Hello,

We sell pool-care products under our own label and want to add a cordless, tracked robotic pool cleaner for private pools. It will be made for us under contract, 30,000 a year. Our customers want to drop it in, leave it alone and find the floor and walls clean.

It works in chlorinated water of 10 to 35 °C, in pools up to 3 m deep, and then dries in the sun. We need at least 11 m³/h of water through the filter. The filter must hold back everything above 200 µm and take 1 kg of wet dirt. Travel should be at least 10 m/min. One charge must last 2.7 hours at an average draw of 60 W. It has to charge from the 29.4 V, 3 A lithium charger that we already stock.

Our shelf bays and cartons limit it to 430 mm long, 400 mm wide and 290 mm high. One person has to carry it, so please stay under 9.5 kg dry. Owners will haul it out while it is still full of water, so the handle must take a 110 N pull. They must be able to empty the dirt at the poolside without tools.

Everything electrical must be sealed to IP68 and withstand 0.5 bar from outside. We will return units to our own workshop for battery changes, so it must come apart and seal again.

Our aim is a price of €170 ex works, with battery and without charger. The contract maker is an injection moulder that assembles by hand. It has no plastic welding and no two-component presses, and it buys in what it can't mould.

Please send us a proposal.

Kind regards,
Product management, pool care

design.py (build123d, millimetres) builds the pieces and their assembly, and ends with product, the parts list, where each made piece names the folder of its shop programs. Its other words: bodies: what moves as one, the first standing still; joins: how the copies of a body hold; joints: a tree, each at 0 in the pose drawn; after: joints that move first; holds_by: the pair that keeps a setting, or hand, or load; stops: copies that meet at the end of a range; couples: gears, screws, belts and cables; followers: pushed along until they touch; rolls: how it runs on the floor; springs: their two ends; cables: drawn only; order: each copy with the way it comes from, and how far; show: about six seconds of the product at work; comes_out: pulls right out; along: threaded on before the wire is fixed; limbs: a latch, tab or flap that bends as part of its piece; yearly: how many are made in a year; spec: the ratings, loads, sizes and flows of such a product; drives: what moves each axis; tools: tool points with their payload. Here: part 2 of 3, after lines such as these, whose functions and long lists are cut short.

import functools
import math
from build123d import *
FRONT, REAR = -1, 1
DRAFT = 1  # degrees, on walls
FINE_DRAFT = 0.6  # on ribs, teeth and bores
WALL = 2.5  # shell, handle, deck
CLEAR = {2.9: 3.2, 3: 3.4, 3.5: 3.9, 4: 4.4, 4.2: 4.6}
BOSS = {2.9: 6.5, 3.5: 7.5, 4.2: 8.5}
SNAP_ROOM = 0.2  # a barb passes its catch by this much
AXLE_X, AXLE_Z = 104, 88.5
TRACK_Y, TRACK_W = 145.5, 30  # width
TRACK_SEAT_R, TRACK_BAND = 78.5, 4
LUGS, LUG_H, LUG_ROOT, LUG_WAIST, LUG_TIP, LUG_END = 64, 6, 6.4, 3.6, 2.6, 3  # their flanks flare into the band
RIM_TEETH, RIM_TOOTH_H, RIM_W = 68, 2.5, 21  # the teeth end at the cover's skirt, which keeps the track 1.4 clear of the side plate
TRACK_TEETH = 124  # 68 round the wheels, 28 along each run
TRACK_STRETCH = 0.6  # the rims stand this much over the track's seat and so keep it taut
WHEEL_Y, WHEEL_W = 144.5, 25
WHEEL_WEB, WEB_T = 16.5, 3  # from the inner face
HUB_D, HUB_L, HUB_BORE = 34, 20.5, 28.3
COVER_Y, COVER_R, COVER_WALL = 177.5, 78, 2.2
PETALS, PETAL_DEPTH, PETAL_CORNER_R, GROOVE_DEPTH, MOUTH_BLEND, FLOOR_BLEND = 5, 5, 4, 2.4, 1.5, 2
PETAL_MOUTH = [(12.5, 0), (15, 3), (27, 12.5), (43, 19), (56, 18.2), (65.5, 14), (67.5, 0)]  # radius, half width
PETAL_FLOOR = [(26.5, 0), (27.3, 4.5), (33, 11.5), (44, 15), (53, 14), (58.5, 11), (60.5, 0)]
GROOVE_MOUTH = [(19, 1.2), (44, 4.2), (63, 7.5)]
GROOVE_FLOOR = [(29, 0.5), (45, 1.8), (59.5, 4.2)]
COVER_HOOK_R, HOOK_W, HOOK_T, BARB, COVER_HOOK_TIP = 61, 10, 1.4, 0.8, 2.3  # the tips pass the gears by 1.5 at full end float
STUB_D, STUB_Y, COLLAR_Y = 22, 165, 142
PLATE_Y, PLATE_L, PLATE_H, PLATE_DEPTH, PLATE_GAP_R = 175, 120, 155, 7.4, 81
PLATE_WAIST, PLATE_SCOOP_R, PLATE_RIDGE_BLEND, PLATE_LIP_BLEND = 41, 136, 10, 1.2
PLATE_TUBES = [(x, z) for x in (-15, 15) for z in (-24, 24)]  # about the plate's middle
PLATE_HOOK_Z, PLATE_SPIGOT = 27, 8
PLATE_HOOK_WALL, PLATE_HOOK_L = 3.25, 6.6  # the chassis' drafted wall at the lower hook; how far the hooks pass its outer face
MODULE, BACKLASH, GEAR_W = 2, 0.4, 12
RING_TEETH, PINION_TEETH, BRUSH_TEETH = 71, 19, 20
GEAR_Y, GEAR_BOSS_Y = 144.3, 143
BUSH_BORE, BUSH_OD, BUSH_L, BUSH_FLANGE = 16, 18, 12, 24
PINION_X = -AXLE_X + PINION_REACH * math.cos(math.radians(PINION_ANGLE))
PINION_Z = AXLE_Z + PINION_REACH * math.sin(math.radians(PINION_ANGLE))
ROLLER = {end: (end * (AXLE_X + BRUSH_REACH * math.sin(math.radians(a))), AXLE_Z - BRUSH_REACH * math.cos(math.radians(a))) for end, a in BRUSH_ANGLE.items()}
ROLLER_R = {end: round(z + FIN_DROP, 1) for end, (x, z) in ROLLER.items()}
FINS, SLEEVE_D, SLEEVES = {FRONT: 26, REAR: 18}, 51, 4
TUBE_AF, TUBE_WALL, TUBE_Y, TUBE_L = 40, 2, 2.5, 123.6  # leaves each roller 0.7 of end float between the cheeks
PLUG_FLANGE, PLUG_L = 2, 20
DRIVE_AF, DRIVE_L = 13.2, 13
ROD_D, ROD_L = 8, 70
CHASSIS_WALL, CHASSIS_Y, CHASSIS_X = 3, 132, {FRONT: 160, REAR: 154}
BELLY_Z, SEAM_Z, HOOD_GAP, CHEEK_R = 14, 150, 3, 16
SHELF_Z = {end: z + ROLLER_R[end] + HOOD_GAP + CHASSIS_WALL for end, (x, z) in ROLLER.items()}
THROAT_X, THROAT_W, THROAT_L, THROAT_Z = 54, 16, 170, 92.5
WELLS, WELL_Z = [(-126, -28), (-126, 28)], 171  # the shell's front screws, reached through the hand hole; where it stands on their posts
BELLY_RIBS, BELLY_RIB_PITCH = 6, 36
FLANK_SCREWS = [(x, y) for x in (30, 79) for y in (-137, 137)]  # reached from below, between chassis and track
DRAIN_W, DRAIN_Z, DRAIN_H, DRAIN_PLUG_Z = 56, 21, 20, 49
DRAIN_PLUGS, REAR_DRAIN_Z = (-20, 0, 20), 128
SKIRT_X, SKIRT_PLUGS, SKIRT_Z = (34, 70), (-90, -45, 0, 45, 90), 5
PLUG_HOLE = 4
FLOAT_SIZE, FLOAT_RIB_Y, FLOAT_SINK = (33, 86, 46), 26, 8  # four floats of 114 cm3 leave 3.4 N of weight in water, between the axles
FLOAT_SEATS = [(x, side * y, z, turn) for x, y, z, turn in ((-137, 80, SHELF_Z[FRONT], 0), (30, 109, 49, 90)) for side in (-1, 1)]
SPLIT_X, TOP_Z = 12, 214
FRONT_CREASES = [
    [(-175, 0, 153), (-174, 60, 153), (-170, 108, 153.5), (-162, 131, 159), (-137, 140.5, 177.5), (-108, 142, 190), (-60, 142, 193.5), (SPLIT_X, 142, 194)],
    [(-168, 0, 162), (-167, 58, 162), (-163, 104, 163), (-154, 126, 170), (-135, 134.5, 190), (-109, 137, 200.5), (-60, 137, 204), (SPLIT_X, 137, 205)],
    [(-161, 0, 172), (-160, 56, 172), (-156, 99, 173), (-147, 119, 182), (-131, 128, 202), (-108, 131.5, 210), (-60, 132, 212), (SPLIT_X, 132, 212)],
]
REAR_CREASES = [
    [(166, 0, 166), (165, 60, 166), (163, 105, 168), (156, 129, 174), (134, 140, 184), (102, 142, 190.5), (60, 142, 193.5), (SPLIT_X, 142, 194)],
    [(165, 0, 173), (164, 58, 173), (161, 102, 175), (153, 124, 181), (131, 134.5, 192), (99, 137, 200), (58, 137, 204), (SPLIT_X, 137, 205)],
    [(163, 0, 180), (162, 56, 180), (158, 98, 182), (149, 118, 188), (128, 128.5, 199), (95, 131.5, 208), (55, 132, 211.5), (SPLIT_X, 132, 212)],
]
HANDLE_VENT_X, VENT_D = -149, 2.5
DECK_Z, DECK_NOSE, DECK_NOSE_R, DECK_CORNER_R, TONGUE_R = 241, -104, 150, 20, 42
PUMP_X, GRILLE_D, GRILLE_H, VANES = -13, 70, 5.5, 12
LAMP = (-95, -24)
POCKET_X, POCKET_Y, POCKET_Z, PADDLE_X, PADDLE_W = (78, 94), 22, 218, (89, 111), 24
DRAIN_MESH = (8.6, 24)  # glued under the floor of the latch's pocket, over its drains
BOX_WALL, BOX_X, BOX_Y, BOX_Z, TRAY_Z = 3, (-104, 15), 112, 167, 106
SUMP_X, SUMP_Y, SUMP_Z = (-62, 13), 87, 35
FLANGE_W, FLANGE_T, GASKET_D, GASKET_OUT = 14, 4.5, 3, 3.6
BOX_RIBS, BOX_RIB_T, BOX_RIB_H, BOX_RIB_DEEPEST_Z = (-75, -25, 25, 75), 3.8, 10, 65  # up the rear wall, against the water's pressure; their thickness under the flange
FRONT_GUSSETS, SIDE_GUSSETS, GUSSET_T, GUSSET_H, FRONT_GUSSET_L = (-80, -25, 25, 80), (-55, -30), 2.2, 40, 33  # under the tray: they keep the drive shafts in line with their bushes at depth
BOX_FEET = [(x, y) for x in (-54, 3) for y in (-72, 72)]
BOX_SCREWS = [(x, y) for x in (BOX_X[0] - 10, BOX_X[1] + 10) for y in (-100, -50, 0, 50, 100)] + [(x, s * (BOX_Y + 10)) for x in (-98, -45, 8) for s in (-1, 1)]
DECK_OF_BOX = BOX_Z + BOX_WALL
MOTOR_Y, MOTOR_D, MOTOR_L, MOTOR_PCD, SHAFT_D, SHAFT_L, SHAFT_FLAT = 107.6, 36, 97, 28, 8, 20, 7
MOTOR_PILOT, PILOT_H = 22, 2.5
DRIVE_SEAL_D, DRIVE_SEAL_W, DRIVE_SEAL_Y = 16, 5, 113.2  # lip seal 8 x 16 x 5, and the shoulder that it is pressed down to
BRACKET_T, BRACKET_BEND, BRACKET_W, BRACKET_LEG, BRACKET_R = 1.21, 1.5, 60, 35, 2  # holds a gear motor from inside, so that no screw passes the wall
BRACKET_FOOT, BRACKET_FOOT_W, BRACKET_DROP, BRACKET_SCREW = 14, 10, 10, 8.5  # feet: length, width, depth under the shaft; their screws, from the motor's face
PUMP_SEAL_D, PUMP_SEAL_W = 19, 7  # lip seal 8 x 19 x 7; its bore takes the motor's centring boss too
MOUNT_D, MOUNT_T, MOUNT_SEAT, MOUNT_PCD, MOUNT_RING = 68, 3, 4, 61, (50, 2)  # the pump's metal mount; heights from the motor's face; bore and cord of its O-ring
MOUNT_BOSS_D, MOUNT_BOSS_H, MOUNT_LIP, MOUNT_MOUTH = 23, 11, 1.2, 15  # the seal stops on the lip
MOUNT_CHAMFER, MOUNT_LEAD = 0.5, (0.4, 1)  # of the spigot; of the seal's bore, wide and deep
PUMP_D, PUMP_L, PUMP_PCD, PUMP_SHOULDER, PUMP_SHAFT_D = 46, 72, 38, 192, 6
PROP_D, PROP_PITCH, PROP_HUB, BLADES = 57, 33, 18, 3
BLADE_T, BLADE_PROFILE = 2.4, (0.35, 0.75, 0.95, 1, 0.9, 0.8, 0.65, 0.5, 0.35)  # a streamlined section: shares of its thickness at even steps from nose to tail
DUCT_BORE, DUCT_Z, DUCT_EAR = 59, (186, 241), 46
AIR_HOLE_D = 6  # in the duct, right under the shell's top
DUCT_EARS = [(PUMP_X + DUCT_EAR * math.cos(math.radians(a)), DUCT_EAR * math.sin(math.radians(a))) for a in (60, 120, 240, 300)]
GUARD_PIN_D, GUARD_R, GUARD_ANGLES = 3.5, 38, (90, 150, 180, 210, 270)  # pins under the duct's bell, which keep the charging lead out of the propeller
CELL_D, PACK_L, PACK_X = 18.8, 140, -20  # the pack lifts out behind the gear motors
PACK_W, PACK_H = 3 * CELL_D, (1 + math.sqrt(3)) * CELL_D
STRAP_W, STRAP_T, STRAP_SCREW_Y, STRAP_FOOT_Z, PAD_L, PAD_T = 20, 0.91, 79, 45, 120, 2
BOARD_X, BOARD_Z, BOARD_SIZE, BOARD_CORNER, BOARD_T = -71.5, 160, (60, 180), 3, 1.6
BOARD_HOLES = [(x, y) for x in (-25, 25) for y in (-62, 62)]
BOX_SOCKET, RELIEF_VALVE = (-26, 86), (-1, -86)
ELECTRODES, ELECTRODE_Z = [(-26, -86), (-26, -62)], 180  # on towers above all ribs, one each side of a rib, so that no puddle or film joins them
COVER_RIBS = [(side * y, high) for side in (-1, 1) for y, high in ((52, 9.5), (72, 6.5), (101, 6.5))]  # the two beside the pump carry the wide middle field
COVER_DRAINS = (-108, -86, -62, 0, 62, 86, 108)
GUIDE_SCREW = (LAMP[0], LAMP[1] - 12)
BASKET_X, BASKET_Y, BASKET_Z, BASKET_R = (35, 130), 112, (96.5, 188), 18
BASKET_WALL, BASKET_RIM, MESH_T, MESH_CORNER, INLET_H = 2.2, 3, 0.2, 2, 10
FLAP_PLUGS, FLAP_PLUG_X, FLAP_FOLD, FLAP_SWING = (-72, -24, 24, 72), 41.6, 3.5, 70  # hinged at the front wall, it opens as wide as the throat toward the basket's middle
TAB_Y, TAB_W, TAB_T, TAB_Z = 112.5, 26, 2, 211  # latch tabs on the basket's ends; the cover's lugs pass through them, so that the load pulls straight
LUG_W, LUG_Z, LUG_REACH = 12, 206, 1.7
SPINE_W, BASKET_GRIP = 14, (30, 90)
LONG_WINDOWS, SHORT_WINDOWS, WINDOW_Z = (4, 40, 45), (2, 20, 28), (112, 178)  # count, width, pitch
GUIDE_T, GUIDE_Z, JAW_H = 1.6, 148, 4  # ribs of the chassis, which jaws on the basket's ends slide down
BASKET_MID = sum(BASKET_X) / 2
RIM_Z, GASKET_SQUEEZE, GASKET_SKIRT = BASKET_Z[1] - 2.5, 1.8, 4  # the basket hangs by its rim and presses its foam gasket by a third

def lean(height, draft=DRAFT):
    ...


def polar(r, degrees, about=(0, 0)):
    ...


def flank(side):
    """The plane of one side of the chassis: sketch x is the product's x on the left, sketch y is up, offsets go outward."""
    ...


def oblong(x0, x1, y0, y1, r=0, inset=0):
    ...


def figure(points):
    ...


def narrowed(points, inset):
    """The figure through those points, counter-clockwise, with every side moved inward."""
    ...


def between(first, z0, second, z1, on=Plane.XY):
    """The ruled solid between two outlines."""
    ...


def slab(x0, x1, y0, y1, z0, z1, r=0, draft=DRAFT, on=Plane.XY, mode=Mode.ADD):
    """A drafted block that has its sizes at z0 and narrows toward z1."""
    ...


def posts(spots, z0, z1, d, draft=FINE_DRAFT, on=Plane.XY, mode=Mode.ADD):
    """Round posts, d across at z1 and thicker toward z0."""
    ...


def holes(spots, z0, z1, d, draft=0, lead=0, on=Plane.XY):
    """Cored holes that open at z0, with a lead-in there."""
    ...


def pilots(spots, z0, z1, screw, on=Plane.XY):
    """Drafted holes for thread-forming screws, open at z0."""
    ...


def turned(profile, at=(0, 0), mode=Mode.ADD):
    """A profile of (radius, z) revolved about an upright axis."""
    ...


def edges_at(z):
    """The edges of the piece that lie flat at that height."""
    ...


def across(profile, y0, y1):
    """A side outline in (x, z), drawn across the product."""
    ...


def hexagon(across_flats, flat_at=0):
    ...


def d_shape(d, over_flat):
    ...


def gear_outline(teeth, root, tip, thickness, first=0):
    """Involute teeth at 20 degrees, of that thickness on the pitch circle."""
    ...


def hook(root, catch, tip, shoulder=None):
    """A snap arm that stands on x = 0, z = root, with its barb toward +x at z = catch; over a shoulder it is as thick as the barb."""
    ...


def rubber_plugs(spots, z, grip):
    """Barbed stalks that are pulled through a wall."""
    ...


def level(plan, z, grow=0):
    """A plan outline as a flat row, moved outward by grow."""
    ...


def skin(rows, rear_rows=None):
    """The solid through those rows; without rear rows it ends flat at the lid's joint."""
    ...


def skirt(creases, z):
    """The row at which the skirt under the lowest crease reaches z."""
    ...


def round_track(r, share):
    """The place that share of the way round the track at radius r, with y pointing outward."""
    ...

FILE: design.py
def make_track():  # drawn at rest; the wheels stretch it by a third of a per cent
    outer, guide = TRACK_SEAT_R + TRACK_BAND, WHEEL_Y + RIM_W - TRACK_Y - 0.3
    with BuildPart() as lug:
        with BuildSketch():
            with BuildLine():
                left, right = (ThreePointArc((way * LUG_ROOT / 2, -0.3), (way * LUG_WAIST / 2, LUG_H / 2 - 0.4), (way * LUG_TIP / 2, LUG_H)) for way in (-1, 1))
                for end in (0, 1):
                    Line(left @ end, right @ end)
            make_face()
        extrude(amount=TRACK_W, dir=(0, 0, 1))
        add(between(oblong(-9, 9, -TRACK_W + 0.2, -0.2), -0.3, oblong(-9, 9, -TRACK_W + LUG_END, -LUG_END), LUG_H, Plane((0, 0, 0), (1, 0, 0), (0, 1, 0))), mode=Mode.INTERSECT)
    tooth = between(oblong(-1.8, 1.8, 1.5, guide), -0.3, oblong(-1.1, 1.1, 1.8, guide - 0.3), RIM_TOOTH_H - 0.1, Plane.XZ)
    with BuildPart() as track:
        with BuildSketch():
            SlotCenterToCenter(2 * AXLE_X, 2 * outer)
            SlotCenterToCenter(2 * AXLE_X, 2 * TRACK_SEAT_R, mode=Mode.SUBTRACT)
        extrude(amount=TRACK_W)
        neutral = RIM_TEETH * 2 * AXLE_X / (TRACK_TEETH - RIM_TEETH) / math.pi
        add([round_track(outer, k / LUGS) * lug.part for k in range(LUGS)] + [round_track(neutral, k / TRACK_TEETH) * Pos(0, TRACK_SEAT_R - neutral) * tooth for k in range(TRACK_TEETH)])
    return track.part


def rim_outline(inset):
    tip, root, points = TRACK_SEAT_R + TRACK_STRETCH - inset, TRACK_SEAT_R - RIM_TOOTH_H - 0.2 - inset, []
    for k in range(RIM_TEETH):
        mid = 90 + (k + 0.5) * 360 / RIM_TEETH
        points += [polar(r, mid + math.degrees(w / r)) for r, w in ((root, inset - 2.1), (tip, inset - 1.4), (tip, 1.4 - inset), (root, 2.1 - inset))]
    return figure(points)


def ring_outline(inset):
    pitch = MODULE * RING_TEETH / 2
    return gear_outline(RING_TEETH, pitch - 0.75 * MODULE - inset, pitch + 1.25 * MODULE - inset, math.pi * MODULE / 2 + BACKLASH / 2 + 0.2 - 2 * inset, 90)


def make_wheel():
    web_top = WHEEL_WEB + WEB_T
    with BuildPart() as wheel:
        add(between(rim_outline(0), 1, rim_outline(lean(RIM_W, FINE_DRAFT)), RIM_W))
        posts([(0, 0)], RIM_W - 1, WHEEL_W, 2 * (COVER_R - COVER_WALL - 0.5))  # spigot for the cover's skirt
        posts([(0, 0)], 0, 2, 2 * TRACK_SEAT_R - 0.6, 0)  # flange that keeps the track on
        add(between(ring_outline(0), 0, ring_outline(lean(WHEEL_WEB, FINE_DRAFT)), WHEEL_WEB), mode=Mode.SUBTRACT)
        holes([(0, 0)], WHEEL_W, web_top, 2 * TRACK_SEAT_R - 12, 2)
        posts([(0, 0)], WHEEL_WEB + 1, 0, HUB_D)
        posts([(0, 0)], WHEEL_WEB + 1, HUB_L, HUB_D)
        holes([(0, 0)], 0, HUB_L, HUB_BORE, FINE_DRAFT, 0.6)
        rib = between(oblong(HUB_D / 2 + 6, TRACK_SEAT_R - 4, -1.1, 1.1), web_top - 1, oblong(HUB_D / 2 + 7, TRACK_SEAT_R - 4, -1, 1), web_top + 4)
        add([Rot(0, 0, 22.5 + 45 * k) * rib for k in range(8)])
        with BuildSketch(Plane.XY.offset(WHEEL_WEB)):
            with PolarLocations(COVER_HOOK_R - 2, 4):
                Rectangle(4.2, HOOK_W + 0.2)  # windows for the cover's hooks
            with PolarLocations(42, 8):
                Circle(8)  # drains
        extrude(amount=WEB_T, mode=Mode.SUBTRACT)
    return wheel.part


def petal(points, grow):
    """A teardrop through points on one side of its centre line, widened by grow; an arc closes its outer end."""
    loop = [Vector(r, w) for r, w in points] + [Vector(r, -w) for r, w in points[-2:0:-1]]
    ways = [(b - a).normalized() for a, b in zip(loop[-1:] + loop, loop[1:] + loop[:1])]
    loop = [p + Vector(-t.Y, t.X) * grow for p, t in zip(loop, ways)]
    sides = Edge.make_spline(loop[7:] + loop[:6], parameters=[-56, -47, -34, -18, -5, 0, 5, 18, 34, 47, 56])
    outline = Face(Wire([sides, Edge.make_three_point_arc(*loop[5:8])]))
    return outline.fillet_2d(PETAL_CORNER_R + grow, outline.vertices())


def wedge(points, grow):
    (r0, w0), (r1, w1), (r2, w2) = points
    edges = [Edge.make_three_point_arc((r0 - grow, s * (w0 + grow)), (r1, s * (w1 + grow)), (r2 + grow, s * (w2 + grow))) for s in (1, -1)]
    return Face(Wire([edges[0], Edge.make_line(edges[0] @ 1, edges[1] @ 1), edges[1], Edge.make_line(edges[1] @ 0, edges[0] @ 0)]))


def cover_dents(wall):
    recess = between(petal(PETAL_MOUTH, wall * 0.4), 0.1 - wall, petal(PETAL_FLOOR, wall * 0.4), -PETAL_DEPTH - wall)
    groove = between(wedge(GROOVE_MOUTH, wall * 0.4), 0.1 - wall, wedge(GROOVE_FLOOR, wall * 0.4), -GROOVE_DEPTH - wall)
    return [Rot(0, 0, start + k * 360 / PETALS) * dent for dent, start in ((recess, -90), (groove, 90)) for k in range(PETALS)]


def cover_dish(wall, depth):
    with BuildPart() as dish:
        with BuildSketch(Plane.XZ):
            with BuildLine():
                edge = ThreePointArc((COVER_R - 8, -wall), (COVER_R - 3.4 - wall * 0.45, -1.1 - wall * 0.9), (COVER_R - 0.2 - wall, -4.6 - wall * 0.3))
                Polyline(edge @ 1, (COVER_R - wall, -depth), (0, -depth), (0, -wall), edge @ 0)
            make_face()
        revolve(axis=Axis.Z)
    return dish.part


def make_wheel_cover():  # the face lies on z = 0
    depth = COVER_Y - WHEEL_Y - RIM_W
    web = WHEEL_Y + WHEEL_WEB - COVER_Y
    with BuildPart() as room:
        add(cover_dish(COVER_WALL, depth + 1))
        add(cover_dents(COVER_WALL), mode=Mode.SUBTRACT)
    with BuildPart() as hooks:
        add([Rot(0, 0, 90 * k) * Pos(COVER_HOOK_R, 0) * hook(-1, web - SNAP_ROOM, web - COVER_HOOK_TIP, web + WEB_T + 0.1) for k in range(4)])
        add(cover_dents(COVER_WALL / 2), mode=Mode.SUBTRACT)
    with BuildPart() as cover:
        add(cover_dish(0, depth))
        add(cover_dents(0), mode=Mode.SUBTRACT)
        fillet(edges_at(0).sort_by(SortBy.LENGTH)[:-1], MOUTH_BLEND)
        fillet(edges_at(-PETAL_DEPTH), FLOOR_BLEND)
        add(room.part, mode=Mode.SUBTRACT)
        add(hooks.part)
    return cover.part


def make_wheel_bushing():
    length = STUB_Y + 0.5 - COLLAR_Y
    with BuildPart() as bushing:
        posts([(0, 0)], 0, WHEEL_Y - COLLAR_Y - 0.2, 36, 0)
        posts([(0, 0)], 0, length, HUB_BORE - 0.3)
        for side in (-1, 1):  # lugs that key into the chassis
            slab(*sorted((side * 14, side * 17.5)), -2.8, 2.8, 0, -4)
            slab(*sorted((side * 9, side * 16)), -2.5, 2.5, length + 1, length - 2.2, mode=Mode.SUBTRACT)
        holes([(0, 0)], 0, length, STUB_D + 0.3, FINE_DRAFT, 0.6)
    return bushing.part


def make_wheel_disc():
    with BuildPart() as disc:
        posts([(0, 0)], 0, 2.8, HUB_D, 2)
        posts([(0, 0)], 0, -0.5, 9, 0)
        for side in (-1, 1):
            slab(*sorted((side * 11.4, side * 13.8)), -2.3, 2.3, 0, -2)
        holes([(0, 0)], 3, -1, CLEAR[4.2])
    return disc.part


def wet_gear(teeth):
    """Toothed rim and web, from z = 0 outward."""
    pitch, thin = MODULE * teeth / 2, lean(GEAR_W, FINE_DRAFT)
    outlines = [gear_outline(teeth, pitch - 1.25 * MODULE - d, pitch + MODULE - d, math.pi * MODULE / 2 - BACKLASH / 2 - 2 * d) for d in (0, thin)]
    add(between(outlines[0], 0, outlines[1], GEAR_W))
    holes([(0, 0)], GEAR_W, 3, 2 * pitch - 2.5 * MODULE - 5.4, DRAFT)


def make_drive_pinion():
    shaft_end = MOTOR_Y + SHAFT_L - GEAR_Y
    with BuildPart() as pinion:
        wet_gear(PINION_TEETH)
        turned([(0, 0), (BUSH_BORE / 2 - 0.15, 0), (BUSH_BORE / 2 - 0.28, -13), (7, -14), (6.8, shaft_end - 8.5), (0, shaft_end - 8.5)])
        holes([(0, 0)], 3, shaft_end + 3, 9.6, FINE_DRAFT)
        add(between(d_shape(SHAFT_D + 0.1, SHAFT_FLAT + 0.1), shaft_end - 9, d_shape(SHAFT_D + 0.1, SHAFT_FLAT + 0.1), shaft_end), mode=Mode.SUBTRACT)
        holes([(0, 0)], shaft_end - 8.5, shaft_end - 8.4, SHAFT_D, lead=0.6)
        holes([(0, 0)], shaft_end + 3, shaft_end, CLEAR[4])
    return pinion.part


def make_brush_gear():
    shoulder = TUBE_Y + TUBE_L + PLUG_FLANGE - GEAR_Y
    with BuildPart() as gear:
        wet_gear(BRUSH_TEETH)
        turned([(0, 0), (BUSH_BORE / 2 - 0.15, 0), (BUSH_BORE / 2 - 0.3, shoulder + 1), (BUSH_BORE / 2 - 0.35, shoulder + 0.3), (0, shoulder + 0.3)])
        add(between(hexagon(DRIVE_AF), shoulder + 0.3, hexagon(DRIVE_AF - 0.3), shoulder - DRIVE_L))
        holes([(0, 0)], 3, shoulder - DRIVE_L + 3, 9, FINE_DRAFT)
        holes([(0, 0)], 0, shoulder - DRIVE_L, CLEAR[4.2])
    return gear.part


def make_roller_tube():
    with BuildPart() as tube:
        with BuildSketch():
            add(hexagon(TUBE_AF))
            add(hexagon(TUBE_AF - 2 * TUBE_WALL), mode=Mode.SUBTRACT)
        extrude(amount=TUBE_L)
    return tube.part


def brush_sleeve(end):
    length = TUBE_L / SLEEVES
    with BuildPart() as sleeve:
        with BuildSketch():
            Circle(SLEEVE_D / 2)
            add(hexagon(TUBE_AF), mode=Mode.SUBTRACT)
        extrude(amount=length)
        fin = between(oblong(-1.3, 1.3, 0, length - 1), SLEEVE_D / 2 - 0.3, oblong(-0.7, 0.7, 0, length - 2), ROLLER_R[end], Plane.YZ)
        add([Rot(0, 0, k * 360 / FINS[end]) * fin for k in range(FINS[end])])
    return sleeve.part


def make_front_sleeve():
    return brush_sleeve(FRONT)


def make_rear_sleeve():
    return brush_sleeve(REAR)


def roller_plug():
    """Flange from z = 0 up, and a hollow hexagon that is pushed into the tube and turns it. The chassis' cheeks keep it in."""
    bore = TUBE_AF - 2 * TUBE_WALL
    posts([(0, 0)], 0, PLUG_FLANGE, SLEEVE_D, 0)
    add(between(hexagon(bore + 0.08), 0, hexagon(bore - 0.35), -PLUG_L))
    add(between(hexagon(bore - 4.9), 0, hexagon(bore - 4.4), -PLUG_L), mode=Mode.SUBTRACT)
    holes([polar(13, 30 + 60 * k) for k in range(6)], PLUG_FLANGE, 0, 5)  # they flood and drain the tube


def make_drive_plug():
    floor = PLUG_FLANGE - DRIVE_L
    with BuildPart() as plug:
        roller_plug()
        posts([(0, 0)], 0, floor - 2.5, DRIVE_AF + 5.6)
        posts([(0, 0)], floor - 2, floor - 15, BOSS[4.2])
        add(between(hexagon(DRIVE_AF + 0.15), PLUG_FLANGE, hexagon(DRIVE_AF - 0.15), floor), mode=Mode.SUBTRACT)
        pilots([(0, 0)], floor, floor - 15, 4.2)
    return plug.part


def make_idle_plug():  # runs on the rod that keeps the two halves in line
    floor = TUBE_Y - ROD_L / 2 - 0.5
    with BuildPart() as plug:
        roller_plug()
        posts([(0, 0)], 0, floor - 2.3, ROD_D + 4.6)
        holes([(0, 0)], PLUG_FLANGE, floor, ROD_D + 0.2, FINE_DRAFT, 0.6)
    return plug.part


def plate_body(wall):
    depth = PLATE_DEPTH + wall
    with BuildPart() as body:
        slab(wall - PLATE_L / 2, PLATE_L / 2 - wall, wall - PLATE_H / 2, PLATE_H / 2 - wall, -depth, -wall)
        holes([(-AXLE_X, 0), (AXLE_X, 0)], 1, -depth - 1, 2 * (PLATE_GAP_R + wall), DRAFT)
        for side in (-1, 1):  # bevel round each wheel
            turned([(0, 1), (PLATE_SCOOP_R + 3, 1 - wall), (PLATE_SCOOP_R - 15, -5 - wall), (0, -5 - wall)], (side * (PLATE_WAIST / 2 + PLATE_SCOOP_R), 0), Mode.SUBTRACT)
    return body.part


def make_side_plate():  # the face lies on z = 0
    foot = CHASSIS_Y - PLATE_Y
    with BuildPart() as plate:
        add(plate_body(0))
        fillet(edges_at(0).filter_by(GeomType.CIRCLE), PLATE_RIDGE_BLEND)
        fillet(plate.edges().filter_by(GeomType.BSPLINE).filter_by(lambda edge: edge.length > 100 and abs((edge @ 0.5).X) > AXLE_X - PLATE_GAP_R - 0.5), PLATE_LIP_BLEND)
        add(plate_body(2.3), mode=Mode.SUBTRACT)
        posts(PLATE_TUBES, -1, foot, PLATE_SPIGOT + 3.4)
        holes(PLATE_TUBES, foot, -2.3, PLATE_SPIGOT - 0.6, FINE_DRAFT, 0.5)
        catch = foot - PLATE_HOOK_WALL - SNAP_ROOM
        add([Rot(0, 0, turn) * Pos(PLATE_HOOK_Z, 0) * hook(-1, catch, foot - PLATE_HOOK_L, foot + 0.1) for turn in (90, 270)])
    return plate.part


# Chassis and what hangs in it. None of it shows but the chassis' rim.

def hood_line(end, wall, floor, out):
    """Edges from the belly up round a roller, that wall outside its tunnel, and on to out."""
    r, (x, z) = ROLLER_R[end] + HOOD_GAP + wall, ROLLER[end]
    start, middle, top = (polar(r, 90 + end * a, (x, z)) for a in (88, 45, 0))
    foot = Line((start[0] - end * lean(start[1] - floor, 2), floor), start)
    ThreePointArc(start, middle, top)
    return foot @ 0, Line(top, (end * out, top[1])) @ 1


def tub_room(wall, top=SEAM_Z + 5):
    """The room in the chassis, as far as that wall leaves it."""
    floor = BELLY_Z + wall
    with BuildSketch() as profile:
        with BuildLine():
            for end, x in CHASSIS_X.items():
                foot, corner = hood_line(end, wall, floor, x - wall - lean(SEAM_Z - SHELF_Z[end]))
                Line((0, floor), foot)
                Polyline(corner, (end * (x - wall + lean(top - SEAM_Z)), top), (0, top))
        make_face()
    half = CHASSIS_Y - wall
    return across(profile.sketch, -140, 140) & between(oblong(-200, 200, 0.7 - half, half - 0.7), floor - 1, oblong(-200, 200, -0.7 - half, half + 0.7), top + 1)


def roller_tunnel(end):
    with BuildSketch() as profile:
        with BuildLine():
            foot, corner = hood_line(end, 0, 0, 190)
            Polyline(corner, (end * 190, 0), foot)
        make_face()
    half = CHASSIS_Y - CHASSIS_WALL
    return across(profile.sketch, -140, 140) & between(oblong(-200, 200, -0.5 - half, half + 0.5), -1, oblong(-200, 200, 0.6 - half, half - 0.6), 120)


def on_flank(side, spots):
    return [(-side * x, z) for x, z in spots]


GEAR_SEATS = [(PINION_X, PINION_Z), ROLLER[FRONT], ROLLER[REAR]]
AXLES = [(-AXLE_X, AXLE_Z), (AXLE_X, AXLE_Z)]
FLOAT_PLACES = [Pos(x, y, z) * Rot(0, 0, turn) for x, y, z, turn in FLOAT_SEATS]
FLOAT_GRIP = FLOAT_SIZE[2] - FLOAT_SINK
POST_TOPS = [((x, y), z + FLOAT_GRIP) for x, y, z, turn in FLOAT_SEATS] + [(spot, WELL_Z) for spot in WELLS]
POST_PILOT = 14
DRAINS = [Plane((0, side * CHASSIS_Y, DRAIN_PLUG_Z), (-side, 0, 0), (0, side, 0)) for side in (-1, 1)]
DRAINS.append(Plane((CHASSIS_X[REAR] - lean(SEAM_Z - REAR_DRAIN_Z), 0, REAR_DRAIN_Z), (0, 1, 0), (1, 0, 0)))  # empties it as it hangs by its handle


def throat_plan(grow, z):
    return oblong(THROAT_X - THROAT_W / 2, THROAT_X + THROAT_W / 2, -THROAT_L / 2, THROAT_L / 2, 3, -grow - lean(THROAT_Z - z))


def make_chassis():
    rim = SEAM_Z - CHASSIS_WALL
    with BuildPart() as guides:
        for side in (-1, 1):
            slab(BASKET_MID - GUIDE_T / 2, BASKET_MID + GUIDE_T / 2, *sorted((side * (BASKET_Y + 0.3), side * (CHASSIS_Y + 5))), GUIDE_Z, 60, draft=-FINE_DRAFT)
        for spot, top in POST_TOPS:  # posts of the floats and of the shell
            posts([spot], BELLY_Z, top, 11)
        for place in FLOAT_PLACES:  # ribs that carry each float and keep it from turning
            for y in (-FLOAT_RIB_Y, FLOAT_RIB_Y):
                add(place * between(oblong(-12.5, 3.5, y - 1.4, y + 1.4), -35, oblong(-12, 3, y - 0.95, y + 0.95), FLOAT_SINK))
        add(tub_room(CHASSIS_WALL - 1, WELL_Z + 1), mode=Mode.INTERSECT)
    with BuildPart() as chassis:
        with BuildSketch(Plane.XZ):
            with BuildLine():
                for end, x in CHASSIS_X.items():
                    cheek = ThreePointArc(*(polar(CHEEK_R, end * a - 90, ROLLER[end]) for a in (86, 55, 24)))
                    Polyline(cheek @ 1, (ROLLER[end][0] - end * ROLLER_R[end], BELLY_Z), (0, BELLY_Z))
                    Polyline(cheek @ 0, (end * (x - lean(SEAM_Z - SHELF_Z[end] + 5)), SHELF_Z[end] - 5), (end * x, SEAM_Z), (0, SEAM_Z))
            make_face()
        extrude(amount=CHASSIS_Y, both=True)
        add([roller_tunnel(FRONT), roller_tunnel(REAR)], mode=Mode.SUBTRACT)
        add(skin(*([level(skirt_points, rim, -0.8), level(skirt_points, SEAM_Z, -0.5)] for skirt_points in ([tuple(p) for p in skirt(c, SEAM_Z)] for c in (FRONT_CREASES, REAR_CREASES)))))
        add(tub_room(CHASSIS_WALL), mode=Mode.SUBTRACT)

        add(between(throat_plan(2.5, BELLY_Z + 1), BELLY_Z + 1, throat_plan(2.5, THROAT_Z), THROAT_Z))
        for k in range(BELLY_RIBS):  # guide ribs under the belly
            y = BELLY_RIB_PITCH * (k - (BELLY_RIBS - 1) / 2)
            slab(-72, 20, y - 1.1, y + 1.1, BELLY_Z + 1, BELLY_Z - 4, 0.8, 3)
        posts([(0, 0)], BELLY_Z + 1, BELLY_Z - 4, 6, 3)  # foot of the sprue
        add(guides.part)
        posts(BOX_FEET, BELLY_Z + 1, BELLY_Z + 7, 13)

        add(between(throat_plan(0, BELLY_Z - 1), BELLY_Z - 1, throat_plan(0, THROAT_Z), THROAT_Z), mode=Mode.SUBTRACT)
        holes(FLANK_SCREWS, SEAM_Z, rim, CLEAR[4.2])
        for spot, top in POST_TOPS:
            holes([spot], top - 75, top - POST_PILOT, 6.4, FINE_DRAFT)
            pilots([spot], top, top - POST_PILOT, 4.2)
        holes(BOX_FEET, BELLY_Z, BELLY_Z + 4, 8.6, DRAFT)
        holes(BOX_FEET, BELLY_Z + 7, BELLY_Z + 4, CLEAR[4.2])
        holes([(x, y) for x in SKIRT_X for y in SKIRT_PLUGS], BELLY_Z, BELLY_Z + CHASSIS_WALL + 1, PLUG_HOLE)

        for side in (-1, 1):
            on, inner = flank(side), CHASSIS_Y - 5
            axles, seats = on_flank(side, AXLES), on_flank(side, GEAR_SEATS)
            posts(axles, CHASSIS_Y - 1, COLLAR_Y, 34, on=on)
            holes(axles, COLLAR_Y, CHASSIS_Y, 29, FINE_DRAFT, on=on)
            for x, z in axles:  # keyways of the bushing's lugs
                slab(x - 19, x + 19, z - 3, z + 3, COLLAR_Y - 4.5, COLLAR_Y + 1, draft=-DRAFT, on=on, mode=Mode.SUBTRACT)
            posts(axles, CHASSIS_Y - 1, STUB_Y, STUB_D, on=on)
            holes(axles, STUB_Y, CHASSIS_Y, STUB_D - 5.6, FINE_DRAFT, 0.4, on=on)
            posts(axles, CHASSIS_Y - 1, STUB_Y, BOSS[4.2] - 0.5, on=on)
            pilots(axles, STUB_Y, CHASSIS_Y + 2, 4.2, on)
            posts(seats, CHASSIS_Y - 1, GEAR_BOSS_Y, BUSH_FLANGE - 0.5, on=on)
            holes(seats, GEAR_BOSS_Y, inner, BUSH_OD - 0.08, lead=0.4, on=on)  # the gears keep the bushes in
            spigots = [(x, AXLE_Z + z) for x, z in PLATE_TUBES]
            posts(spigots, CHASSIS_Y - 1, CHASSIS_Y + 7, PLATE_SPIGOT - 0.3, on=on)
            holes(spigots, CHASSIS_Y + 7, CHASSIS_Y, 3.4, FINE_DRAFT, on=on)
            for way in (-1, 1):  # sockets of the side plate's hooks
                slab(-HOOK_W / 2 - 0.3, HOOK_W / 2 + 0.3, *sorted((AXLE_Z + way * (PLATE_HOOK_Z + 0.05), AXLE_Z + way * (PLATE_HOOK_Z - 2.8))), inner, CHASSIS_Y + 1, draft=0, on=on, mode=Mode.SUBTRACT)
        for on in DRAINS:
            for way in (-1, 1):
                slab(*sorted((way * 2, way * (DRAIN_W / 2 - 3))), DRAIN_Z - DRAIN_PLUG_Z, DRAIN_Z + DRAIN_H - DRAIN_PLUG_Z, -5, 1, 3, -DRAFT, on, Mode.SUBTRACT)
            holes([(x, 0) for x in DRAIN_PLUGS], 1, -5, PLUG_HOLE, on=on)
    return chassis.part


def make_drain_flap():  # lies on z = 0, its plugs on y = 0
    with BuildPart() as flap:
        slab(-DRAIN_W / 2, DRAIN_W / 2, DRAIN_Z - 3 - DRAIN_PLUG_Z, 5, 0, -2, 4)
        slab(-DRAIN_W, DRAIN_W, -6, -3.5, -3, -1, draft=20, mode=Mode.SUBTRACT)  # it bends here
        rubber_plugs([(x, 0) for x in DRAIN_PLUGS], 0, CHASSIS_WALL + 0.1)
    return flap.part


def make_skirt():  # lies on z = 0
    half = SKIRT_PLUGS[-1] + 15
    with BuildPart() as strip:
        slab(-4, 4, -half, half, 0, -2.2, 1.5)
        add(between(oblong(-1.3, 1.3, 1 - half, half - 1), -2, oblong(-0.6, 0.6, 3 - half, half - 3), SKIRT_Z - BELLY_Z))
        rubber_plugs([(0, y) for y in SKIRT_PLUGS], 0, CHASSIS_WALL)
    return strip.part


def make_float():  # closed-cell foam
    x, y, z = FLOAT_SIZE
    with BuildPart() as block:
        slab(-x / 2, x / 2, -y / 2, y / 2, 0, z, 6, 1.5)
        fillet(block.edges().group_by(Axis.Z)[-1], 3)
        holes([(0, 0)], 0, FLOAT_GRIP, 11.4, DRAFT)
        holes([(0, 0)], z, FLOAT_GRIP, 19, DRAFT)
        for side in (-1, 1):
            slab(-13.5, 4.5, side * FLOAT_RIB_Y - 1.6, side * FLOAT_RIB_Y + 1.6, 0, FLOAT_SINK, mode=Mode.SUBTRACT)
    return block.part


def box_plan(grow):
    return oblong(*BOX_X, -BOX_Y, BOX_Y, 8, -grow)


def box_body(wall):
    """Tray and battery sump, wall outside their room."""
    taper = lean(BOX_Z - TRAY_Z + wall, FINE_DRAFT)
    with BuildPart() as body:
        add(between(box_plan(wall), BOX_Z, box_plan(wall - taper), TRAY_Z - wall))
        x, z = BOX_X[0] - wall * 0.7, TRAY_Z - wall * 0.7
        add(across([(x - 5, z + 13), (x + 13, z - 5), (x - 5, z - 5)], -150, 150), mode=Mode.SUBTRACT)  # clears the front roller's hood
        slab(SUMP_X[0] - wall, SUMP_X[1] + wall, -SUMP_Y - wall, SUMP_Y + wall, TRAY_Z, SUMP_Z - wall, 6 + wall, FINE_DRAFT)
    return body.part


def box_rib(outline, thickness):
    """A rib in the plane y = 0, that thick at its top and drafted toward the sump's floor."""
    top, foot = max(z for x, z in outline), min(z for x, z in outline)
    plan = lambda z: oblong(-150, 150, -thickness / 2, thickness / 2, inset=lean(top - z, FINE_DRAFT))
    return across(outline, -thickness, thickness) & between(plan(top), top, plan(foot), foot)


def rear_rib():
    wall, top, foot = SUMP_X[1], BOX_Z - FLANGE_T + 0.5, SUMP_Z - BOX_WALL + 1
    crest = BOX_X[1] + BOX_WALL + BOX_RIB_H
    return box_rib([(wall, top), (wall, foot), (wall + BOX_WALL, foot), (crest - lean(top - BOX_RIB_DEEPEST_Z), BOX_RIB_DEEPEST_Z), (crest, top)], BOX_RIB_T)


def gusset(wall, reach):
    """Joins the sump's wall at x = wall to the tray's floor."""
    tray, tip = TRAY_Z - BOX_WALL, wall + BOX_WALL + reach
    return box_rib([(wall, tray + 1), (wall, tray - GUSSET_H), (tip, tray), (tip, tray + 1)], GUSSET_T)


MOTOR_HOLES = [polar(MOTOR_PCD / 2, a) for a in (45, 135, 225, 315)]
BRACKET_FEET = [way * (BRACKET_W - BRACKET_FOOT_W) / 2 for way in (-1, 1)]
BRACKET_SCREWS = [(PINION_X + x, side * (MOTOR_Y - BRACKET_SCREW)) for side in (-1, 1) for x in BRACKET_FEET]
BRACKET_Z, BRACKET_SHOULDER = PINION_Z - BRACKET_DROP, BRACKET_T + BRACKET_BEND + 1 - BRACKET_DROP
MOUNT_SCREWS = [polar(MOUNT_PCD / 2, a, (PUMP_X, 0)) for a in (45, 135, 225, 315)]
MOUNT_Z, MOUNT_RING_R = BOX_Z + MOUNT_SEAT, sum(MOUNT_RING) / 2
PUMP_SCREWS = [polar(PUMP_PCD / 2, a, (PUMP_X, 0)) for a in (0, 90, 180, 270)]
STRAP_SCREWS = [(PACK_X, -STRAP_SCREW_Y), (PACK_X, STRAP_SCREW_Y)]
BOARD_SCREWS = [(BOARD_X + x, y) for x, y in BOARD_HOLES]

def make_motor_box():
    seal_face, leg = DRIVE_SEAL_Y + DRIVE_SEAL_W + 0.3, BRACKET_LEG / 2
    with BuildPart() as box:
        add(box_body(BOX_WALL))
        add(between(box_plan(FLANGE_W), BOX_Z, box_plan(FLANGE_W - 0.15), BOX_Z - FLANGE_T))
        posts(BOX_SCREWS, BOX_Z - 1, BOX_Z - 11, BOSS[3.5] - 0.3)
        posts(BOX_FEET, SUMP_Z - 1, BELLY_Z + 7, BOSS[4.2])
        add([Pos(0, y) * rear_rib() for y in BOX_RIBS])
        add([Pos(0, y) * Rot(0, 0, 180) * gusset(-SUMP_X[0], FRONT_GUSSET_L) for y in FRONT_GUSSETS])
        add([Pos(x, 0) * Rot(0, 0, turn) * gusset(SUMP_Y, BOX_Y - SUMP_Y - 1) for x in SIDE_GUSSETS for turn in (90, 270)])
        add(box_body(0), mode=Mode.SUBTRACT)
        add(between(box_plan(GASKET_OUT + 2), BOX_Z, box_plan(GASKET_OUT + 1.9), BOX_Z - 2.3) - between(box_plan(GASKET_OUT - 2), BOX_Z, box_plan(GASKET_OUT - 1.9), BOX_Z - 2.3), mode=Mode.SUBTRACT)  # gasket groove
        pilots(BOX_SCREWS, BOX_Z, BOX_Z - 11, 3.5)
        pilots(BOX_FEET, BELLY_Z + 7, SUMP_Z - 2, 4.2)
        for side in (-1, 1):  # cradle of the battery
            for way, wall in zip((-1, 1), SUMP_X):
                slab(PACK_X + way * 13 - 1.1, PACK_X + way * 13 + 1.1, *sorted((side * (PACK_L / 2 + 0.2), side * (SUMP_Y + 1))), SUMP_Z - 1, SUMP_Z + 20, draft=FINE_DRAFT)
                slab(*sorted((PACK_X + way * PACK_W / 2, wall + way)), side * 37.5 - 1.2, side * 37.5 + 1.2, SUMP_Z - 1, SUMP_Z + 30, draft=FINE_DRAFT)
        posts(STRAP_SCREWS, SUMP_Z - 1, STRAP_FOOT_Z, BOSS[3.5])
        pilots(STRAP_SCREWS, STRAP_FOOT_Z, SUMP_Z, 3.5)
        posts(BRACKET_SCREWS, TRAY_Z - 1, BRACKET_Z, BOSS[3.5])
        pilots(BRACKET_SCREWS, BRACKET_Z, TRAY_Z + 2, 3.5)
        for side in (-1, 1):
            on, axis = flank(side), on_flank(side, [(PINION_X, PINION_Z)])
            for way in (-1, 1):  # the motor's bracket stops on two ribs, and lies between two more
                span = lambda a, b: sorted((axis[0][0] + way * a, axis[0][0] + way * b))
                slab(*span(leg - 2, leg + 0.1), TRAY_Z - 1, BRACKET_Z + 12, MOTOR_Y + BRACKET_T, BOX_Y + 1, draft=0, on=on)
                slab(*span(leg + 0.1, leg + 2.1), TRAY_Z - 1, BRACKET_Z - 1, MOTOR_Y - 0.5, BOX_Y + 1, draft=0, on=on)
            posts(axis, BOX_Y + 1, seal_face, DRIVE_SEAL_D + 2 * BOX_WALL, on=on)
            holes(axis, seal_face, DRIVE_SEAL_Y, DRIVE_SEAL_D, lead=0.3, on=on)
            holes(axis, DRIVE_SEAL_Y, BOX_Y - 1, SHAFT_D + 2, on=on)
    return box.part


def make_motor_bracket():  # the motor's face lies on z = 0 and its shaft along z; y is up
    half, leg, mid = BRACKET_W / 2, BRACKET_LEG / 2, BRACKET_T / 2
    with BuildPart() as bracket:
        with BuildSketch():
            add(oblong(-half, half, BRACKET_SHOULDER, leg))
            add(oblong(-leg, leg, -leg, 0, BRACKET_R))
            Circle(MOTOR_PILOT / 2, mode=Mode.SUBTRACT)
            with Locations(*MOTOR_HOLES):
                Circle(CLEAR[2.9] / 2, mode=Mode.SUBTRACT)
        extrude(amount=BRACKET_T)
        for x in BRACKET_FEET:
            with BuildSketch(Plane.YZ.offset(x)):
                with BuildLine():
                    FilletPolyline((BRACKET_SHOULDER, mid), (mid - BRACKET_DROP, mid), (mid - BRACKET_DROP, -BRACKET_FOOT), radius=BRACKET_BEND + mid)
                trace(line_width=BRACKET_T)
            extrude(amount=BRACKET_FOOT_W / 2, both=True)
        holes([(x, -BRACKET_SCREW) for x in BRACKET_FEET], BRACKET_DROP + 1, BRACKET_DROP - 2, CLEAR[3.5], on=Plane.XZ)
    return bracket.part


def make_pump_mount():  # leads the motor's heat into the water and carries its seal and screws on metal; the motor's face lies on z = 0
    bore, spigot, rim, boss, top = PUMP_SEAL_D / 2, PUMP_D / 2, MOUNT_D / 2, MOUNT_BOSS_D / 2, MOUNT_SEAT + MOUNT_T
    with BuildPart() as mount:
        turned([(bore + MOUNT_LEAD[0], 0), (spigot - MOUNT_CHAMFER, 0), (spigot, MOUNT_CHAMFER), (spigot, MOUNT_SEAT), (rim, MOUNT_SEAT), (rim, top), (boss, top), (boss, MOUNT_BOSS_H),
                (MOUNT_MOUTH / 2, MOUNT_BOSS_H), (MOUNT_MOUTH / 2, MOUNT_BOSS_H - MOUNT_LIP), (bore, MOUNT_BOSS_H - MOUNT_LIP), (bore, MOUNT_LEAD[1])])
        holes([(x - PUMP_X, y) for x, y in PUMP_SCREWS], top, 0, CLEAR[4])
        holes([(x - PUMP_X, y) for x, y in MOUNT_SCREWS], top, MOUNT_SEAT, CLEAR[2.9])
    return mount.part


def make_box_gasket():
    path = box_plan(GASKET_OUT).wires()[0]
    with BuildPart() as gasket:
        with BuildSketch(Plane(path @ 0, z_dir=path % 0)):
            Circle(GASKET_D / 2)
        sweep(path=path)
    return gasket.part


def make_box_cover():
    top, pump = DECK_OF_BOX, [(PUMP_X, 0)]
    with BuildPart() as cover:
        add(between(box_plan(FLANGE_W), BOX_Z, box_plan(FLANGE_W - 0.1), top))
        add(between(box_plan(-0.3), BOX_Z, box_plan(-0.6), BOX_Z - 3) - between(box_plan(-2.2), BOX_Z, box_plan(-2.1), BOX_Z - 3))  # lip that finds the box
        add(between(box_plan(4.6), top, box_plan(4.4), top + 7) - between(box_plan(2.4), top, box_plan(2.6), top + 7))
        for y in COVER_DRAINS:  # every cell between the ribs drains through the rim
            slab(BOX_X[0] - 6, BOX_X[1] + 6, y - 1.5, y + 1.5, top, top + 8, draft=-DRAFT, mode=Mode.SUBTRACT)
        holes(pump, top + 8, top, MOUNT_D + 2, DRAFT)
        for y, high in COVER_RIBS:  # ribs against the water's pressure
            slab(BOX_X[0] - 3.5, BOX_X[1] + 3.5, y - 1.1, y + 1.1, top, top + high)
        slab(-51, -48.8, -BOX_Y - 3.5, BOX_Y + 3.5, top, top + 6)
        posts(pump, top, MOUNT_Z, MOUNT_D)  # seat of the pump's mount, with the groove of its O-ring and blind bosses for its screws
        holes(pump, MOUNT_Z, BOX_Z, PUMP_D + 0.2, FINE_DRAFT, 0.3)
        turned([(MOUNT_RING_R + r, MOUNT_Z + z) for r, z in ((-1.4, 0), (-1.3, -1.5), (1.3, -1.5), (1.4, 0))], pump[0], Mode.SUBTRACT)
        posts(MOUNT_SCREWS, BOX_Z, MOUNT_Z - 9.5, BOSS[2.9])
        pilots(MOUNT_SCREWS, MOUNT_Z, MOUNT_Z - 7.5, 2.9)
        holes(BOX_SCREWS, top, BOX_Z, CLEAR[3.5])
        posts(DUCT_EARS, top, DUCT_Z[0], BOSS[2.9])
        pilots(DUCT_EARS, DUCT_Z[0], top, 2.9)
        posts([polar(GUARD_R, a, pump[0]) for a in GUARD_ANGLES], top, DUCT_Z[0] - 0.5, GUARD_PIN_D)
        posts(BOARD_SCREWS, BOX_Z, BOARD_Z, BOSS[2.9])
        pilots(BOARD_SCREWS, BOARD_Z, BOX_Z + 1.4, 2.9)
        posts([LAMP], top, top + 7, 12)
        holes([LAMP], top + 7, top + 3.3, 8.2, lead=0.3)  # seat of the light guide's O-ring
        holes([LAMP], top + 3.3, BOX_Z, 5.4)
        posts([GUIDE_SCREW], top, top + 7, BOSS[2.9])
        pilots([GUIDE_SCREW], top + 7, top - 1.2, 2.9)
        holes([BOX_SOCKET, RELIEF_VALVE], top, BOX_Z, 12.2)
        posts(ELECTRODES, top, ELECTRODE_Z, 8.5)
        holes(ELECTRODES, BOX_Z, ELECTRODE_Z, CLEAR[3] - 0.2, FINE_DRAFT)
    return cover.part


def make_light_guide():  # only its tip shows, in the deck
    seat = DECK_OF_BOX + 7
    with BuildPart() as guide:
        turned([(0, BOARD_Z + 1.5), (2.3, BOARD_Z + 1.5), (2.55, seat - 3.7), (2.55, seat - 1), (3.9, seat - 1), (3.95, seat), (2.3, seat), (2.3, seat + 2), (1.55, DECK_Z), (0, DECK_Z)])
        slab(-5.5, 5.5, GUIDE_SCREW[1] - LAMP[1] - 5.5, 5.5, seat, seat + 2, 5)
        holes([(0, GUIDE_SCREW[1] - LAMP[1])], seat + 2, seat, CLEAR[2.9])
    return guide.part


def blade_sweep(below, above, hub=PROP_HUB / 2 - 1, tip=PROP_D / 2, span=100, profile=(1,) * 9):
    """A blade's left-hand helix from the hub to the tip, with that much under and over its middle where the profile is thickest."""
    rise = PROP_PITCH * span / 360
    sections = [Rot(0, 0, span * (0.5 - k / 8)) * (Plane.XZ.location * oblong(hub, tip, -below * share, above * share)).faces()[0].outer_wire().moved(Pos(0, 0, 9 + rise * (k / 8 - 0.5))) for k, share in enumerate(profile)]
    return Solid.make_loft(sections)


def make_propeller():  # stands on the shaft's shoulder
    turns = [Rot(0, 0, k * 360 / BLADES) for k in range(BLADES)]
    blade, under_blade = blade_sweep(BLADE_T / 2, BLADE_T / 2, profile=BLADE_PROFILE), blade_sweep(25, 0, PROP_HUB / 2 - 1.4, PROP_HUB / 2 + 2)
    with BuildPart() as roots:  # under each blade the hub is drafted the other way
        posts([(0, 0)], 18, 0, PROP_HUB + 0.6, DRAFT)
        add(Compound([turn * under_blade for turn in turns]), mode=Mode.INTERSECT)
    with BuildPart() as propeller:
        posts([(0, 0)], 0, 18, PROP_HUB - 0.2, DRAFT)
        add(roots.part)
        add([turn * blade for turn in turns])
        turned([(5.3, 0), (PROP_HUB / 2 - 1.9, 0), (PROP_HUB / 2 - 2.05, 10), (5.45, 10)], mode=Mode.SUBTRACT)
        holes([(0, 0)], 18, 12.5, 12, 2)
        add(between(d_shape(PUMP_SHAFT_D + 0.22, PUMP_SHAFT_D - 0.48), 0, d_shape(PUMP_SHAFT_D + 0.02, PUMP_SHAFT_D - 0.68), 10), mode=Mode.SUBTRACT)
        holes([(0, 0)], 13, 10, CLEAR[3])
    return propeller.part


def make_pump_duct():
    r, (foot, top) = DUCT_BORE / 2, DUCT_Z
    with BuildPart() as duct:
        with BuildSketch(Plane.XZ):
            with BuildLine():
                bell = RadiusArc((r + 9, foot), (r + 0.3, foot + 9.5), 10)
                back = RadiusArc((r + 9.4, foot + 2.4), (r + 2.6, foot + 9.7), 7.6)
                Polyline(bell @ 1, (r - 0.2, top), (r + 2, top), back @ 1)
                Polyline(back @ 0, (r + 11, foot + 2.4), (r + 11.1, foot), bell @ 0)
            make_face()
        revolve(axis=Axis.Z)
        with BuildSketch(Plane.XY.offset(foot)):
            for x, y in DUCT_EARS:
                with Locations((x - PUMP_X, y)):
                    SlotCenterToCenter(3, 11, rotation=math.degrees(math.atan2(y, x - PUMP_X)))
                    Circle(CLEAR[2.9] / 2, mode=Mode.SUBTRACT)
            Circle(r + 10, mode=Mode.SUBTRACT)
        extrude(amount=2.4)
        holes([(0, TOP_Z - WALL - AIR_HOLE_D / 2)], -r - 4, 4 - r, AIR_HOLE_D, on=Plane.YZ)  # lets the hull's air out; a slide cores it
    return duct.part


STRAP_LEG_Y = PACK_L / 2 + 1.5
STRAP_TOP = SUMP_Z + PACK_H + PAD_T * 0.7 - STRAP_FOOT_Z  # underside, above its feet
STRAP_END, STRAP_BEND, STRAP_PILOT = STRAP_SCREW_Y + 6, 1.5, 5


def make_battery_strap():
    with BuildPart() as strap:
        with BuildSketch(Plane.YZ):
            with BuildLine():
                leg, low, high = STRAP_LEG_Y + STRAP_T / 2, STRAP_T / 2, STRAP_TOP + STRAP_T / 2
                FilletPolyline((-STRAP_END, low), (-leg, low), (-leg, high), (leg, high), (leg, low), (STRAP_END, low), radius=STRAP_BEND + STRAP_T / 2)
            trace(line_width=STRAP_T)
        extrude(amount=STRAP_W / 2, both=True)
        holes([(0, -STRAP_SCREW_Y), (0, STRAP_SCREW_Y)], -1, 2, CLEAR[3.5])
        holes([(0, 0)], STRAP_TOP - 1, STRAP_TOP + 2, STRAP_PILOT)
    return strap.part


def make_battery_pad():
    with BuildPart() as pad:
        slab(-STRAP_W / 2, STRAP_W / 2, -PAD_L / 2, PAD_L / 2, 0, PAD_T, 2, 0)
    return pad.part


def make_main_board():
    with BuildPart() as board:
        with BuildSketch():
            RectangleRounded(*BOARD_SIZE, BOARD_CORNER)
            with Locations(*BOARD_HOLES):
                Circle(CLEAR[2.9] / 2, mode=Mode.SUBTRACT)
        extrude(amount=BOARD_T)
    return board.part


def basket_plan(grow, z=BASKET_Z[1]):
    return oblong(*BASKET_X, -BASKET_Y, BASKET_Y, BASKET_R, lean(BASKET_Z[1] - z) - grow)


def basket_wall(turn):
    """The inner face of one leaning wall: x along it, y up it, z outward, zero at the middle of its windows."""
    z = sum(WINDOW_Z) / 2
    half = (BASKET_Y if turn % 180 else BASKET_X[1] - BASKET_MID) - BASKET_WALL - lean(BASKET_Z[1] - z)
    return Pos(BASKET_MID, 0, z) * Rot(0, 0, turn) * Pos(half, 0) * Rot(0, DRAFT, 0) * Plane.YZ.location


def windows(kind):
    count, width, pitch = kind
    return [(mid - width / 2, mid + width / 2) for mid in (pitch * (k - (count - 1) / 2) for k in range(count))]


def mesh_size(kind):
    return 2 * windows(kind)[-1][1] + 8, WINDOW_Z[1] - WINDOW_Z[0] + 8


def wall_mesh(kind):
    with BuildPart() as mesh:
        with BuildSketch():
            RectangleRounded(*mesh_size(kind), MESH_CORNER)
        extrude(amount=MESH_T)
    return mesh.part


def make_long_mesh():  # woven with openings of 180 micron and drawn as a plain sheet
    return wall_mesh(LONG_WINDOWS)


def make_short_mesh():
    return wall_mesh(SHORT_WINDOWS)


def make_drain_mesh():  # of the same cloth
    with BuildPart() as mesh:
        with BuildSketch():
            RectangleRounded(*DRAIN_MESH, MESH_CORNER)
        extrude(amount=MESH_T)
    return mesh.part


BASKET_WALLS = [(0, LONG_WINDOWS), (180, LONG_WINDOWS), (90, SHORT_WINDOWS), (270, SHORT_WINDOWS)]
BASKET_ENDS = [Pos(BASKET_MID, 0) * Rot(0, 0, turn) for turn in (0, 180)]
INLET_TOP = BASKET_Z[0] + INLET_H


def tab_window():
    return across(oblong(-LUG_W / 2 - 0.5, LUG_W / 2 + 0.5, LUG_Z - 8, LUG_Z + SNAP_ROOM), TAB_Y - 0.2, TAB_Y + 15)


def make_basket():
    floor, top = BASKET_Z
    half_h, half_w, half_l = (WINDOW_Z[1] - WINDOW_Z[0]) / 2, THROAT_W / 2, THROAT_L / 2
    outline = [(GUIDE_T / 2 + x, z) for x, z in ((0.2, GUIDE_Z), (1.3, WINDOW_Z[0] + 3), (2.8, WINDOW_Z[0] + 3), (2.3, GUIDE_Z))]
    jaw = between(narrowed(outline, 0), BASKET_Y - 2, narrowed(outline, lean(JAW_H + 2)), BASKET_Y + JAW_H, Plane.XZ)
    with BuildPart() as basket:
        add(between(basket_plan(0, floor), floor, basket_plan(0), top))
        add(between(basket_plan(BASKET_RIM - 0.1), RIM_Z, basket_plan(BASKET_RIM), top))
        add(between(basket_plan(-BASKET_WALL, floor + BASKET_WALL), floor + BASKET_WALL, basket_plan(-BASKET_WALL), top), mode=Mode.SUBTRACT)
        for place in BASKET_ENDS:
            add([place * jaw, place * jaw.mirror(Plane.YZ)])
            add(place * between(oblong(-TAB_W / 2, TAB_W / 2, TAB_Y, TAB_Y + TAB_T), top, oblong(0.4 - TAB_W / 2, TAB_W / 2 - 0.4, TAB_Y + 0.25, TAB_Y + TAB_T - 0.25), TAB_Z))
            add(place * tab_window(), mode=Mode.SUBTRACT)
        slab(BASKET_X[0] + 2.6, THROAT_X + half_w + 2.6, -half_l - 2.6, half_l + 2.6, floor + 1, INLET_TOP, 3)  # raised seat of the inlet flap
        slab(THROAT_X - half_w, THROAT_X + half_w, -half_l, half_l, floor - 1, INLET_TOP + 1, 3, mode=Mode.SUBTRACT)
        slab(FLAP_PLUG_X - 2.9, FLAP_PLUG_X + 2.9, -half_l - 0.3, half_l + 0.3, floor - 1, INLET_TOP - BASKET_WALL, 1, mode=Mode.SUBTRACT)
        holes([(FLAP_PLUG_X, y) for y in FLAP_PLUGS], INLET_TOP, INLET_TOP - 3, PLUG_HOLE)
        for turn, kind in BASKET_WALLS:
            wall = basket_wall(turn)
            add([wall * between(oblong(a, b, -half_h, half_h, 3), -0.3, oblong(a, b, -half_h, half_h, 3, -0.15), BASKET_WALL + 1) for a, b in windows(kind)], mode=Mode.SUBTRACT)
            add(wall * wall_mesh(kind), mode=Mode.SUBTRACT)
    return basket.part


def make_inlet_flap():  # lies on z = 0, its plugs on x = 0
    half = THROAT_L / 2 + 2
    with BuildPart() as flap:
        slab(-2.7, THROAT_X + THROAT_W / 2 + 2 - FLAP_PLUG_X, -half, half, 0, -1.6, 2)
        slab(FLAP_FOLD - 1.25, FLAP_FOLD + 1.25, -half - 1, half + 1, -2.5, -0.9, draft=20, mode=Mode.SUBTRACT)  # it bends here
        rubber_plugs([(0, y) for y in FLAP_PLUGS], 0, BASKET_WALL)
    return flap.part


def make_basket_gasket():  # a cap of soft closed-cell foam on the throat's rim
    plan = lambda grow: oblong(-THROAT_W / 2, THROAT_W / 2, -THROAT_L / 2, THROAT_L / 2, 3, -grow)
    with BuildPart() as gasket:
        add(between(plan(6.5), -GASKET_SKIRT, plan(6.3), BASKET_Z[0] - THROAT_Z + GASKET_SQUEEZE))
        add(between(plan(2.5), -GASKET_SKIRT, plan(2.45), 0), mode=Mode.SUBTRACT)
        add(between(plan(0.1), 0, plan(0.3), 8), mode=Mode.SUBTRACT)
    return gasket.part


BASKET_GRIP_Z = POCKET_Z - 2.6  # the shut lid holds the basket down by its grip


def make_basket_cover():  # closed, so that water enters the basket by the throat alone
    seat, grip, wall = BASKET_Z[1], BASKET_GRIP_Z, BASKET_WALL
    top, (wide, long) = seat + wall, BASKET_GRIP
    roof = lambda half, z, rise: [(BASKET_MID + x, z + h) for x, h in ((-half, 0), (0, rise), (half, 0))]
    across_mid = lambda width: (BASKET_MID - width / 2, BASKET_MID + width / 2)
    foot, tip = TAB_Y - 0.3, TAB_Y + LUG_REACH
    lug = [(foot - 1.5, seat), (foot, seat), (foot + 0.1, LUG_Z - 6), (tip, LUG_Z - 2), (tip, LUG_Z), (foot - 1.5, LUG_Z)]
    with BuildPart() as lips:  # for the fingers
        slab(*across_mid(wide), -long / 2, long / 2, grip - wall - 1, grip, 6)
        add(across([*roof(wide / 2 + 1, grip - wall + 0.2, -lean(wide / 2 + 1, 2)), (BASKET_MID, seat)], -long, long), mode=Mode.SUBTRACT)
    with BuildPart() as cover:
        add(between(basket_plan(BASKET_RIM), seat, basket_plan(BASKET_RIM - 0.1), top + 1))
        add(across([*roof(55, top - 0.3, lean(55, FINE_DRAFT)), (BASKET_MID, grip)], -BASKET_Y - 5, BASKET_Y + 5), mode=Mode.SUBTRACT)  # its top falls to both sides
        add(between(basket_plan(-wall - 0.3), seat, basket_plan(-wall - 0.6), seat - 4) - between(basket_plan(-wall - 2), seat, basket_plan(-wall - 1.9), seat - 4))
        slab(*across_mid(SPINE_W + 2), 0.2 - BASKET_Y, BASKET_Y - 0.2, top - 1, LUG_Z, 1.5)  # a hollow spine carries the load from the grip to the lugs
        slab(*across_mid(SPINE_W), -long / 2, long / 2, LUG_Z - 1, grip - 1, 3)
        add(lips.part)
        for y in (-82, -52, 52, 82):  # ribs against the suction
            slab(BASKET_X[0] + 2, BASKET_X[1] - 2, y - 0.8, y + 0.8, top - 1, top + 4.5)
        slab(*across_mid(SPINE_W + 2 - 2 * wall), wall - BASKET_Y + 0.2, BASKET_Y - wall - 0.2, seat - 5, LUG_Z - wall, 1, mode=Mode.SUBTRACT)
        slab(*across_mid(SPINE_W - 2 * wall), wall - long / 2, long / 2 - wall, LUG_Z - 3, grip - wall, 1, mode=Mode.SUBTRACT)
        holes([(BASKET_MID, y) for y in (-36, 36)], grip, grip - wall, VENT_D)  # let the air out
        for place in BASKET_ENDS:
            add(place * between(oblong(-TAB_W / 2 - 0.4, TAB_W / 2 + 0.4, foot, tip + 3), seat, oblong(-TAB_W / 2 - 0.4, TAB_W / 2 + 0.4, foot, tip + 3), top + 1), mode=Mode.SUBTRACT)
            add(place * Rot(0, 0, 90) * across(lug, -LUG_W / 2, LUG_W / 2))
    return cover.part


def make_socket_cap():  # its open end lies on z = 0
    with BuildPart() as cap:
        posts([(0, 0)], 0, 5.8, 15, 3)
        fillet(cap.edges().sort_by(Axis.Z)[-1], 1.2)
        slab(-3.5, 3.5, -12, -4, 3.2, 5, 2)  # tab
        holes([(0, 0)], 0, 4.1, 9.4, lead=0.5)
    return cap.part


# Bought parts, to their catalogue sizes

def pan_screw(d, length, head, high, point):
    with BuildPart() as screw:
        turned([(0, -length), (0.1 * d if point else 0.39 * d, -length), (d / 2, (0.8 if point else 0.12) * d - length), (d / 2, 0), (head / 2, 0), (head / 2, 0.5 * high), (0.33 * head, high), (0, high)])
        for turn in (0, 90):  # cross recess
            add(Rot(0, 0, turn) * between(oblong(-0.27 * head, 0.27 * head, -0.35, 0.35), high, oblong(-0.1 * head, 0.1 * head, -0.3, 0.3), 0.3 * high), mode=Mode.SUBTRACT)
    return screw.part


def tapping_screw(d, length):
    return pan_screw(d, length, *{2.9: (5.5, 2.4), 3.5: (6.6, 2.9), 4.2: (8, 3.5)}[d], True)


def machine_screw(d, length):
    return pan_screw(d, length, *{3: (5.6, 2.4), 4: (8, 3.1)}[d], False)


def ring(bore, outside, length):
    with BuildPart() as part:
        turned([(bore / 2, 0), (outside / 2, 0), (outside / 2, length), (bore / 2, length)])
    return part.part


def dowel(d, length):
    with BuildPart() as pin:
        posts([(0, 0)], 0, length, d, 0)
        chamfer(pin.edges().filter_by(GeomType.CIRCLE), d / 10)
    return pin.part
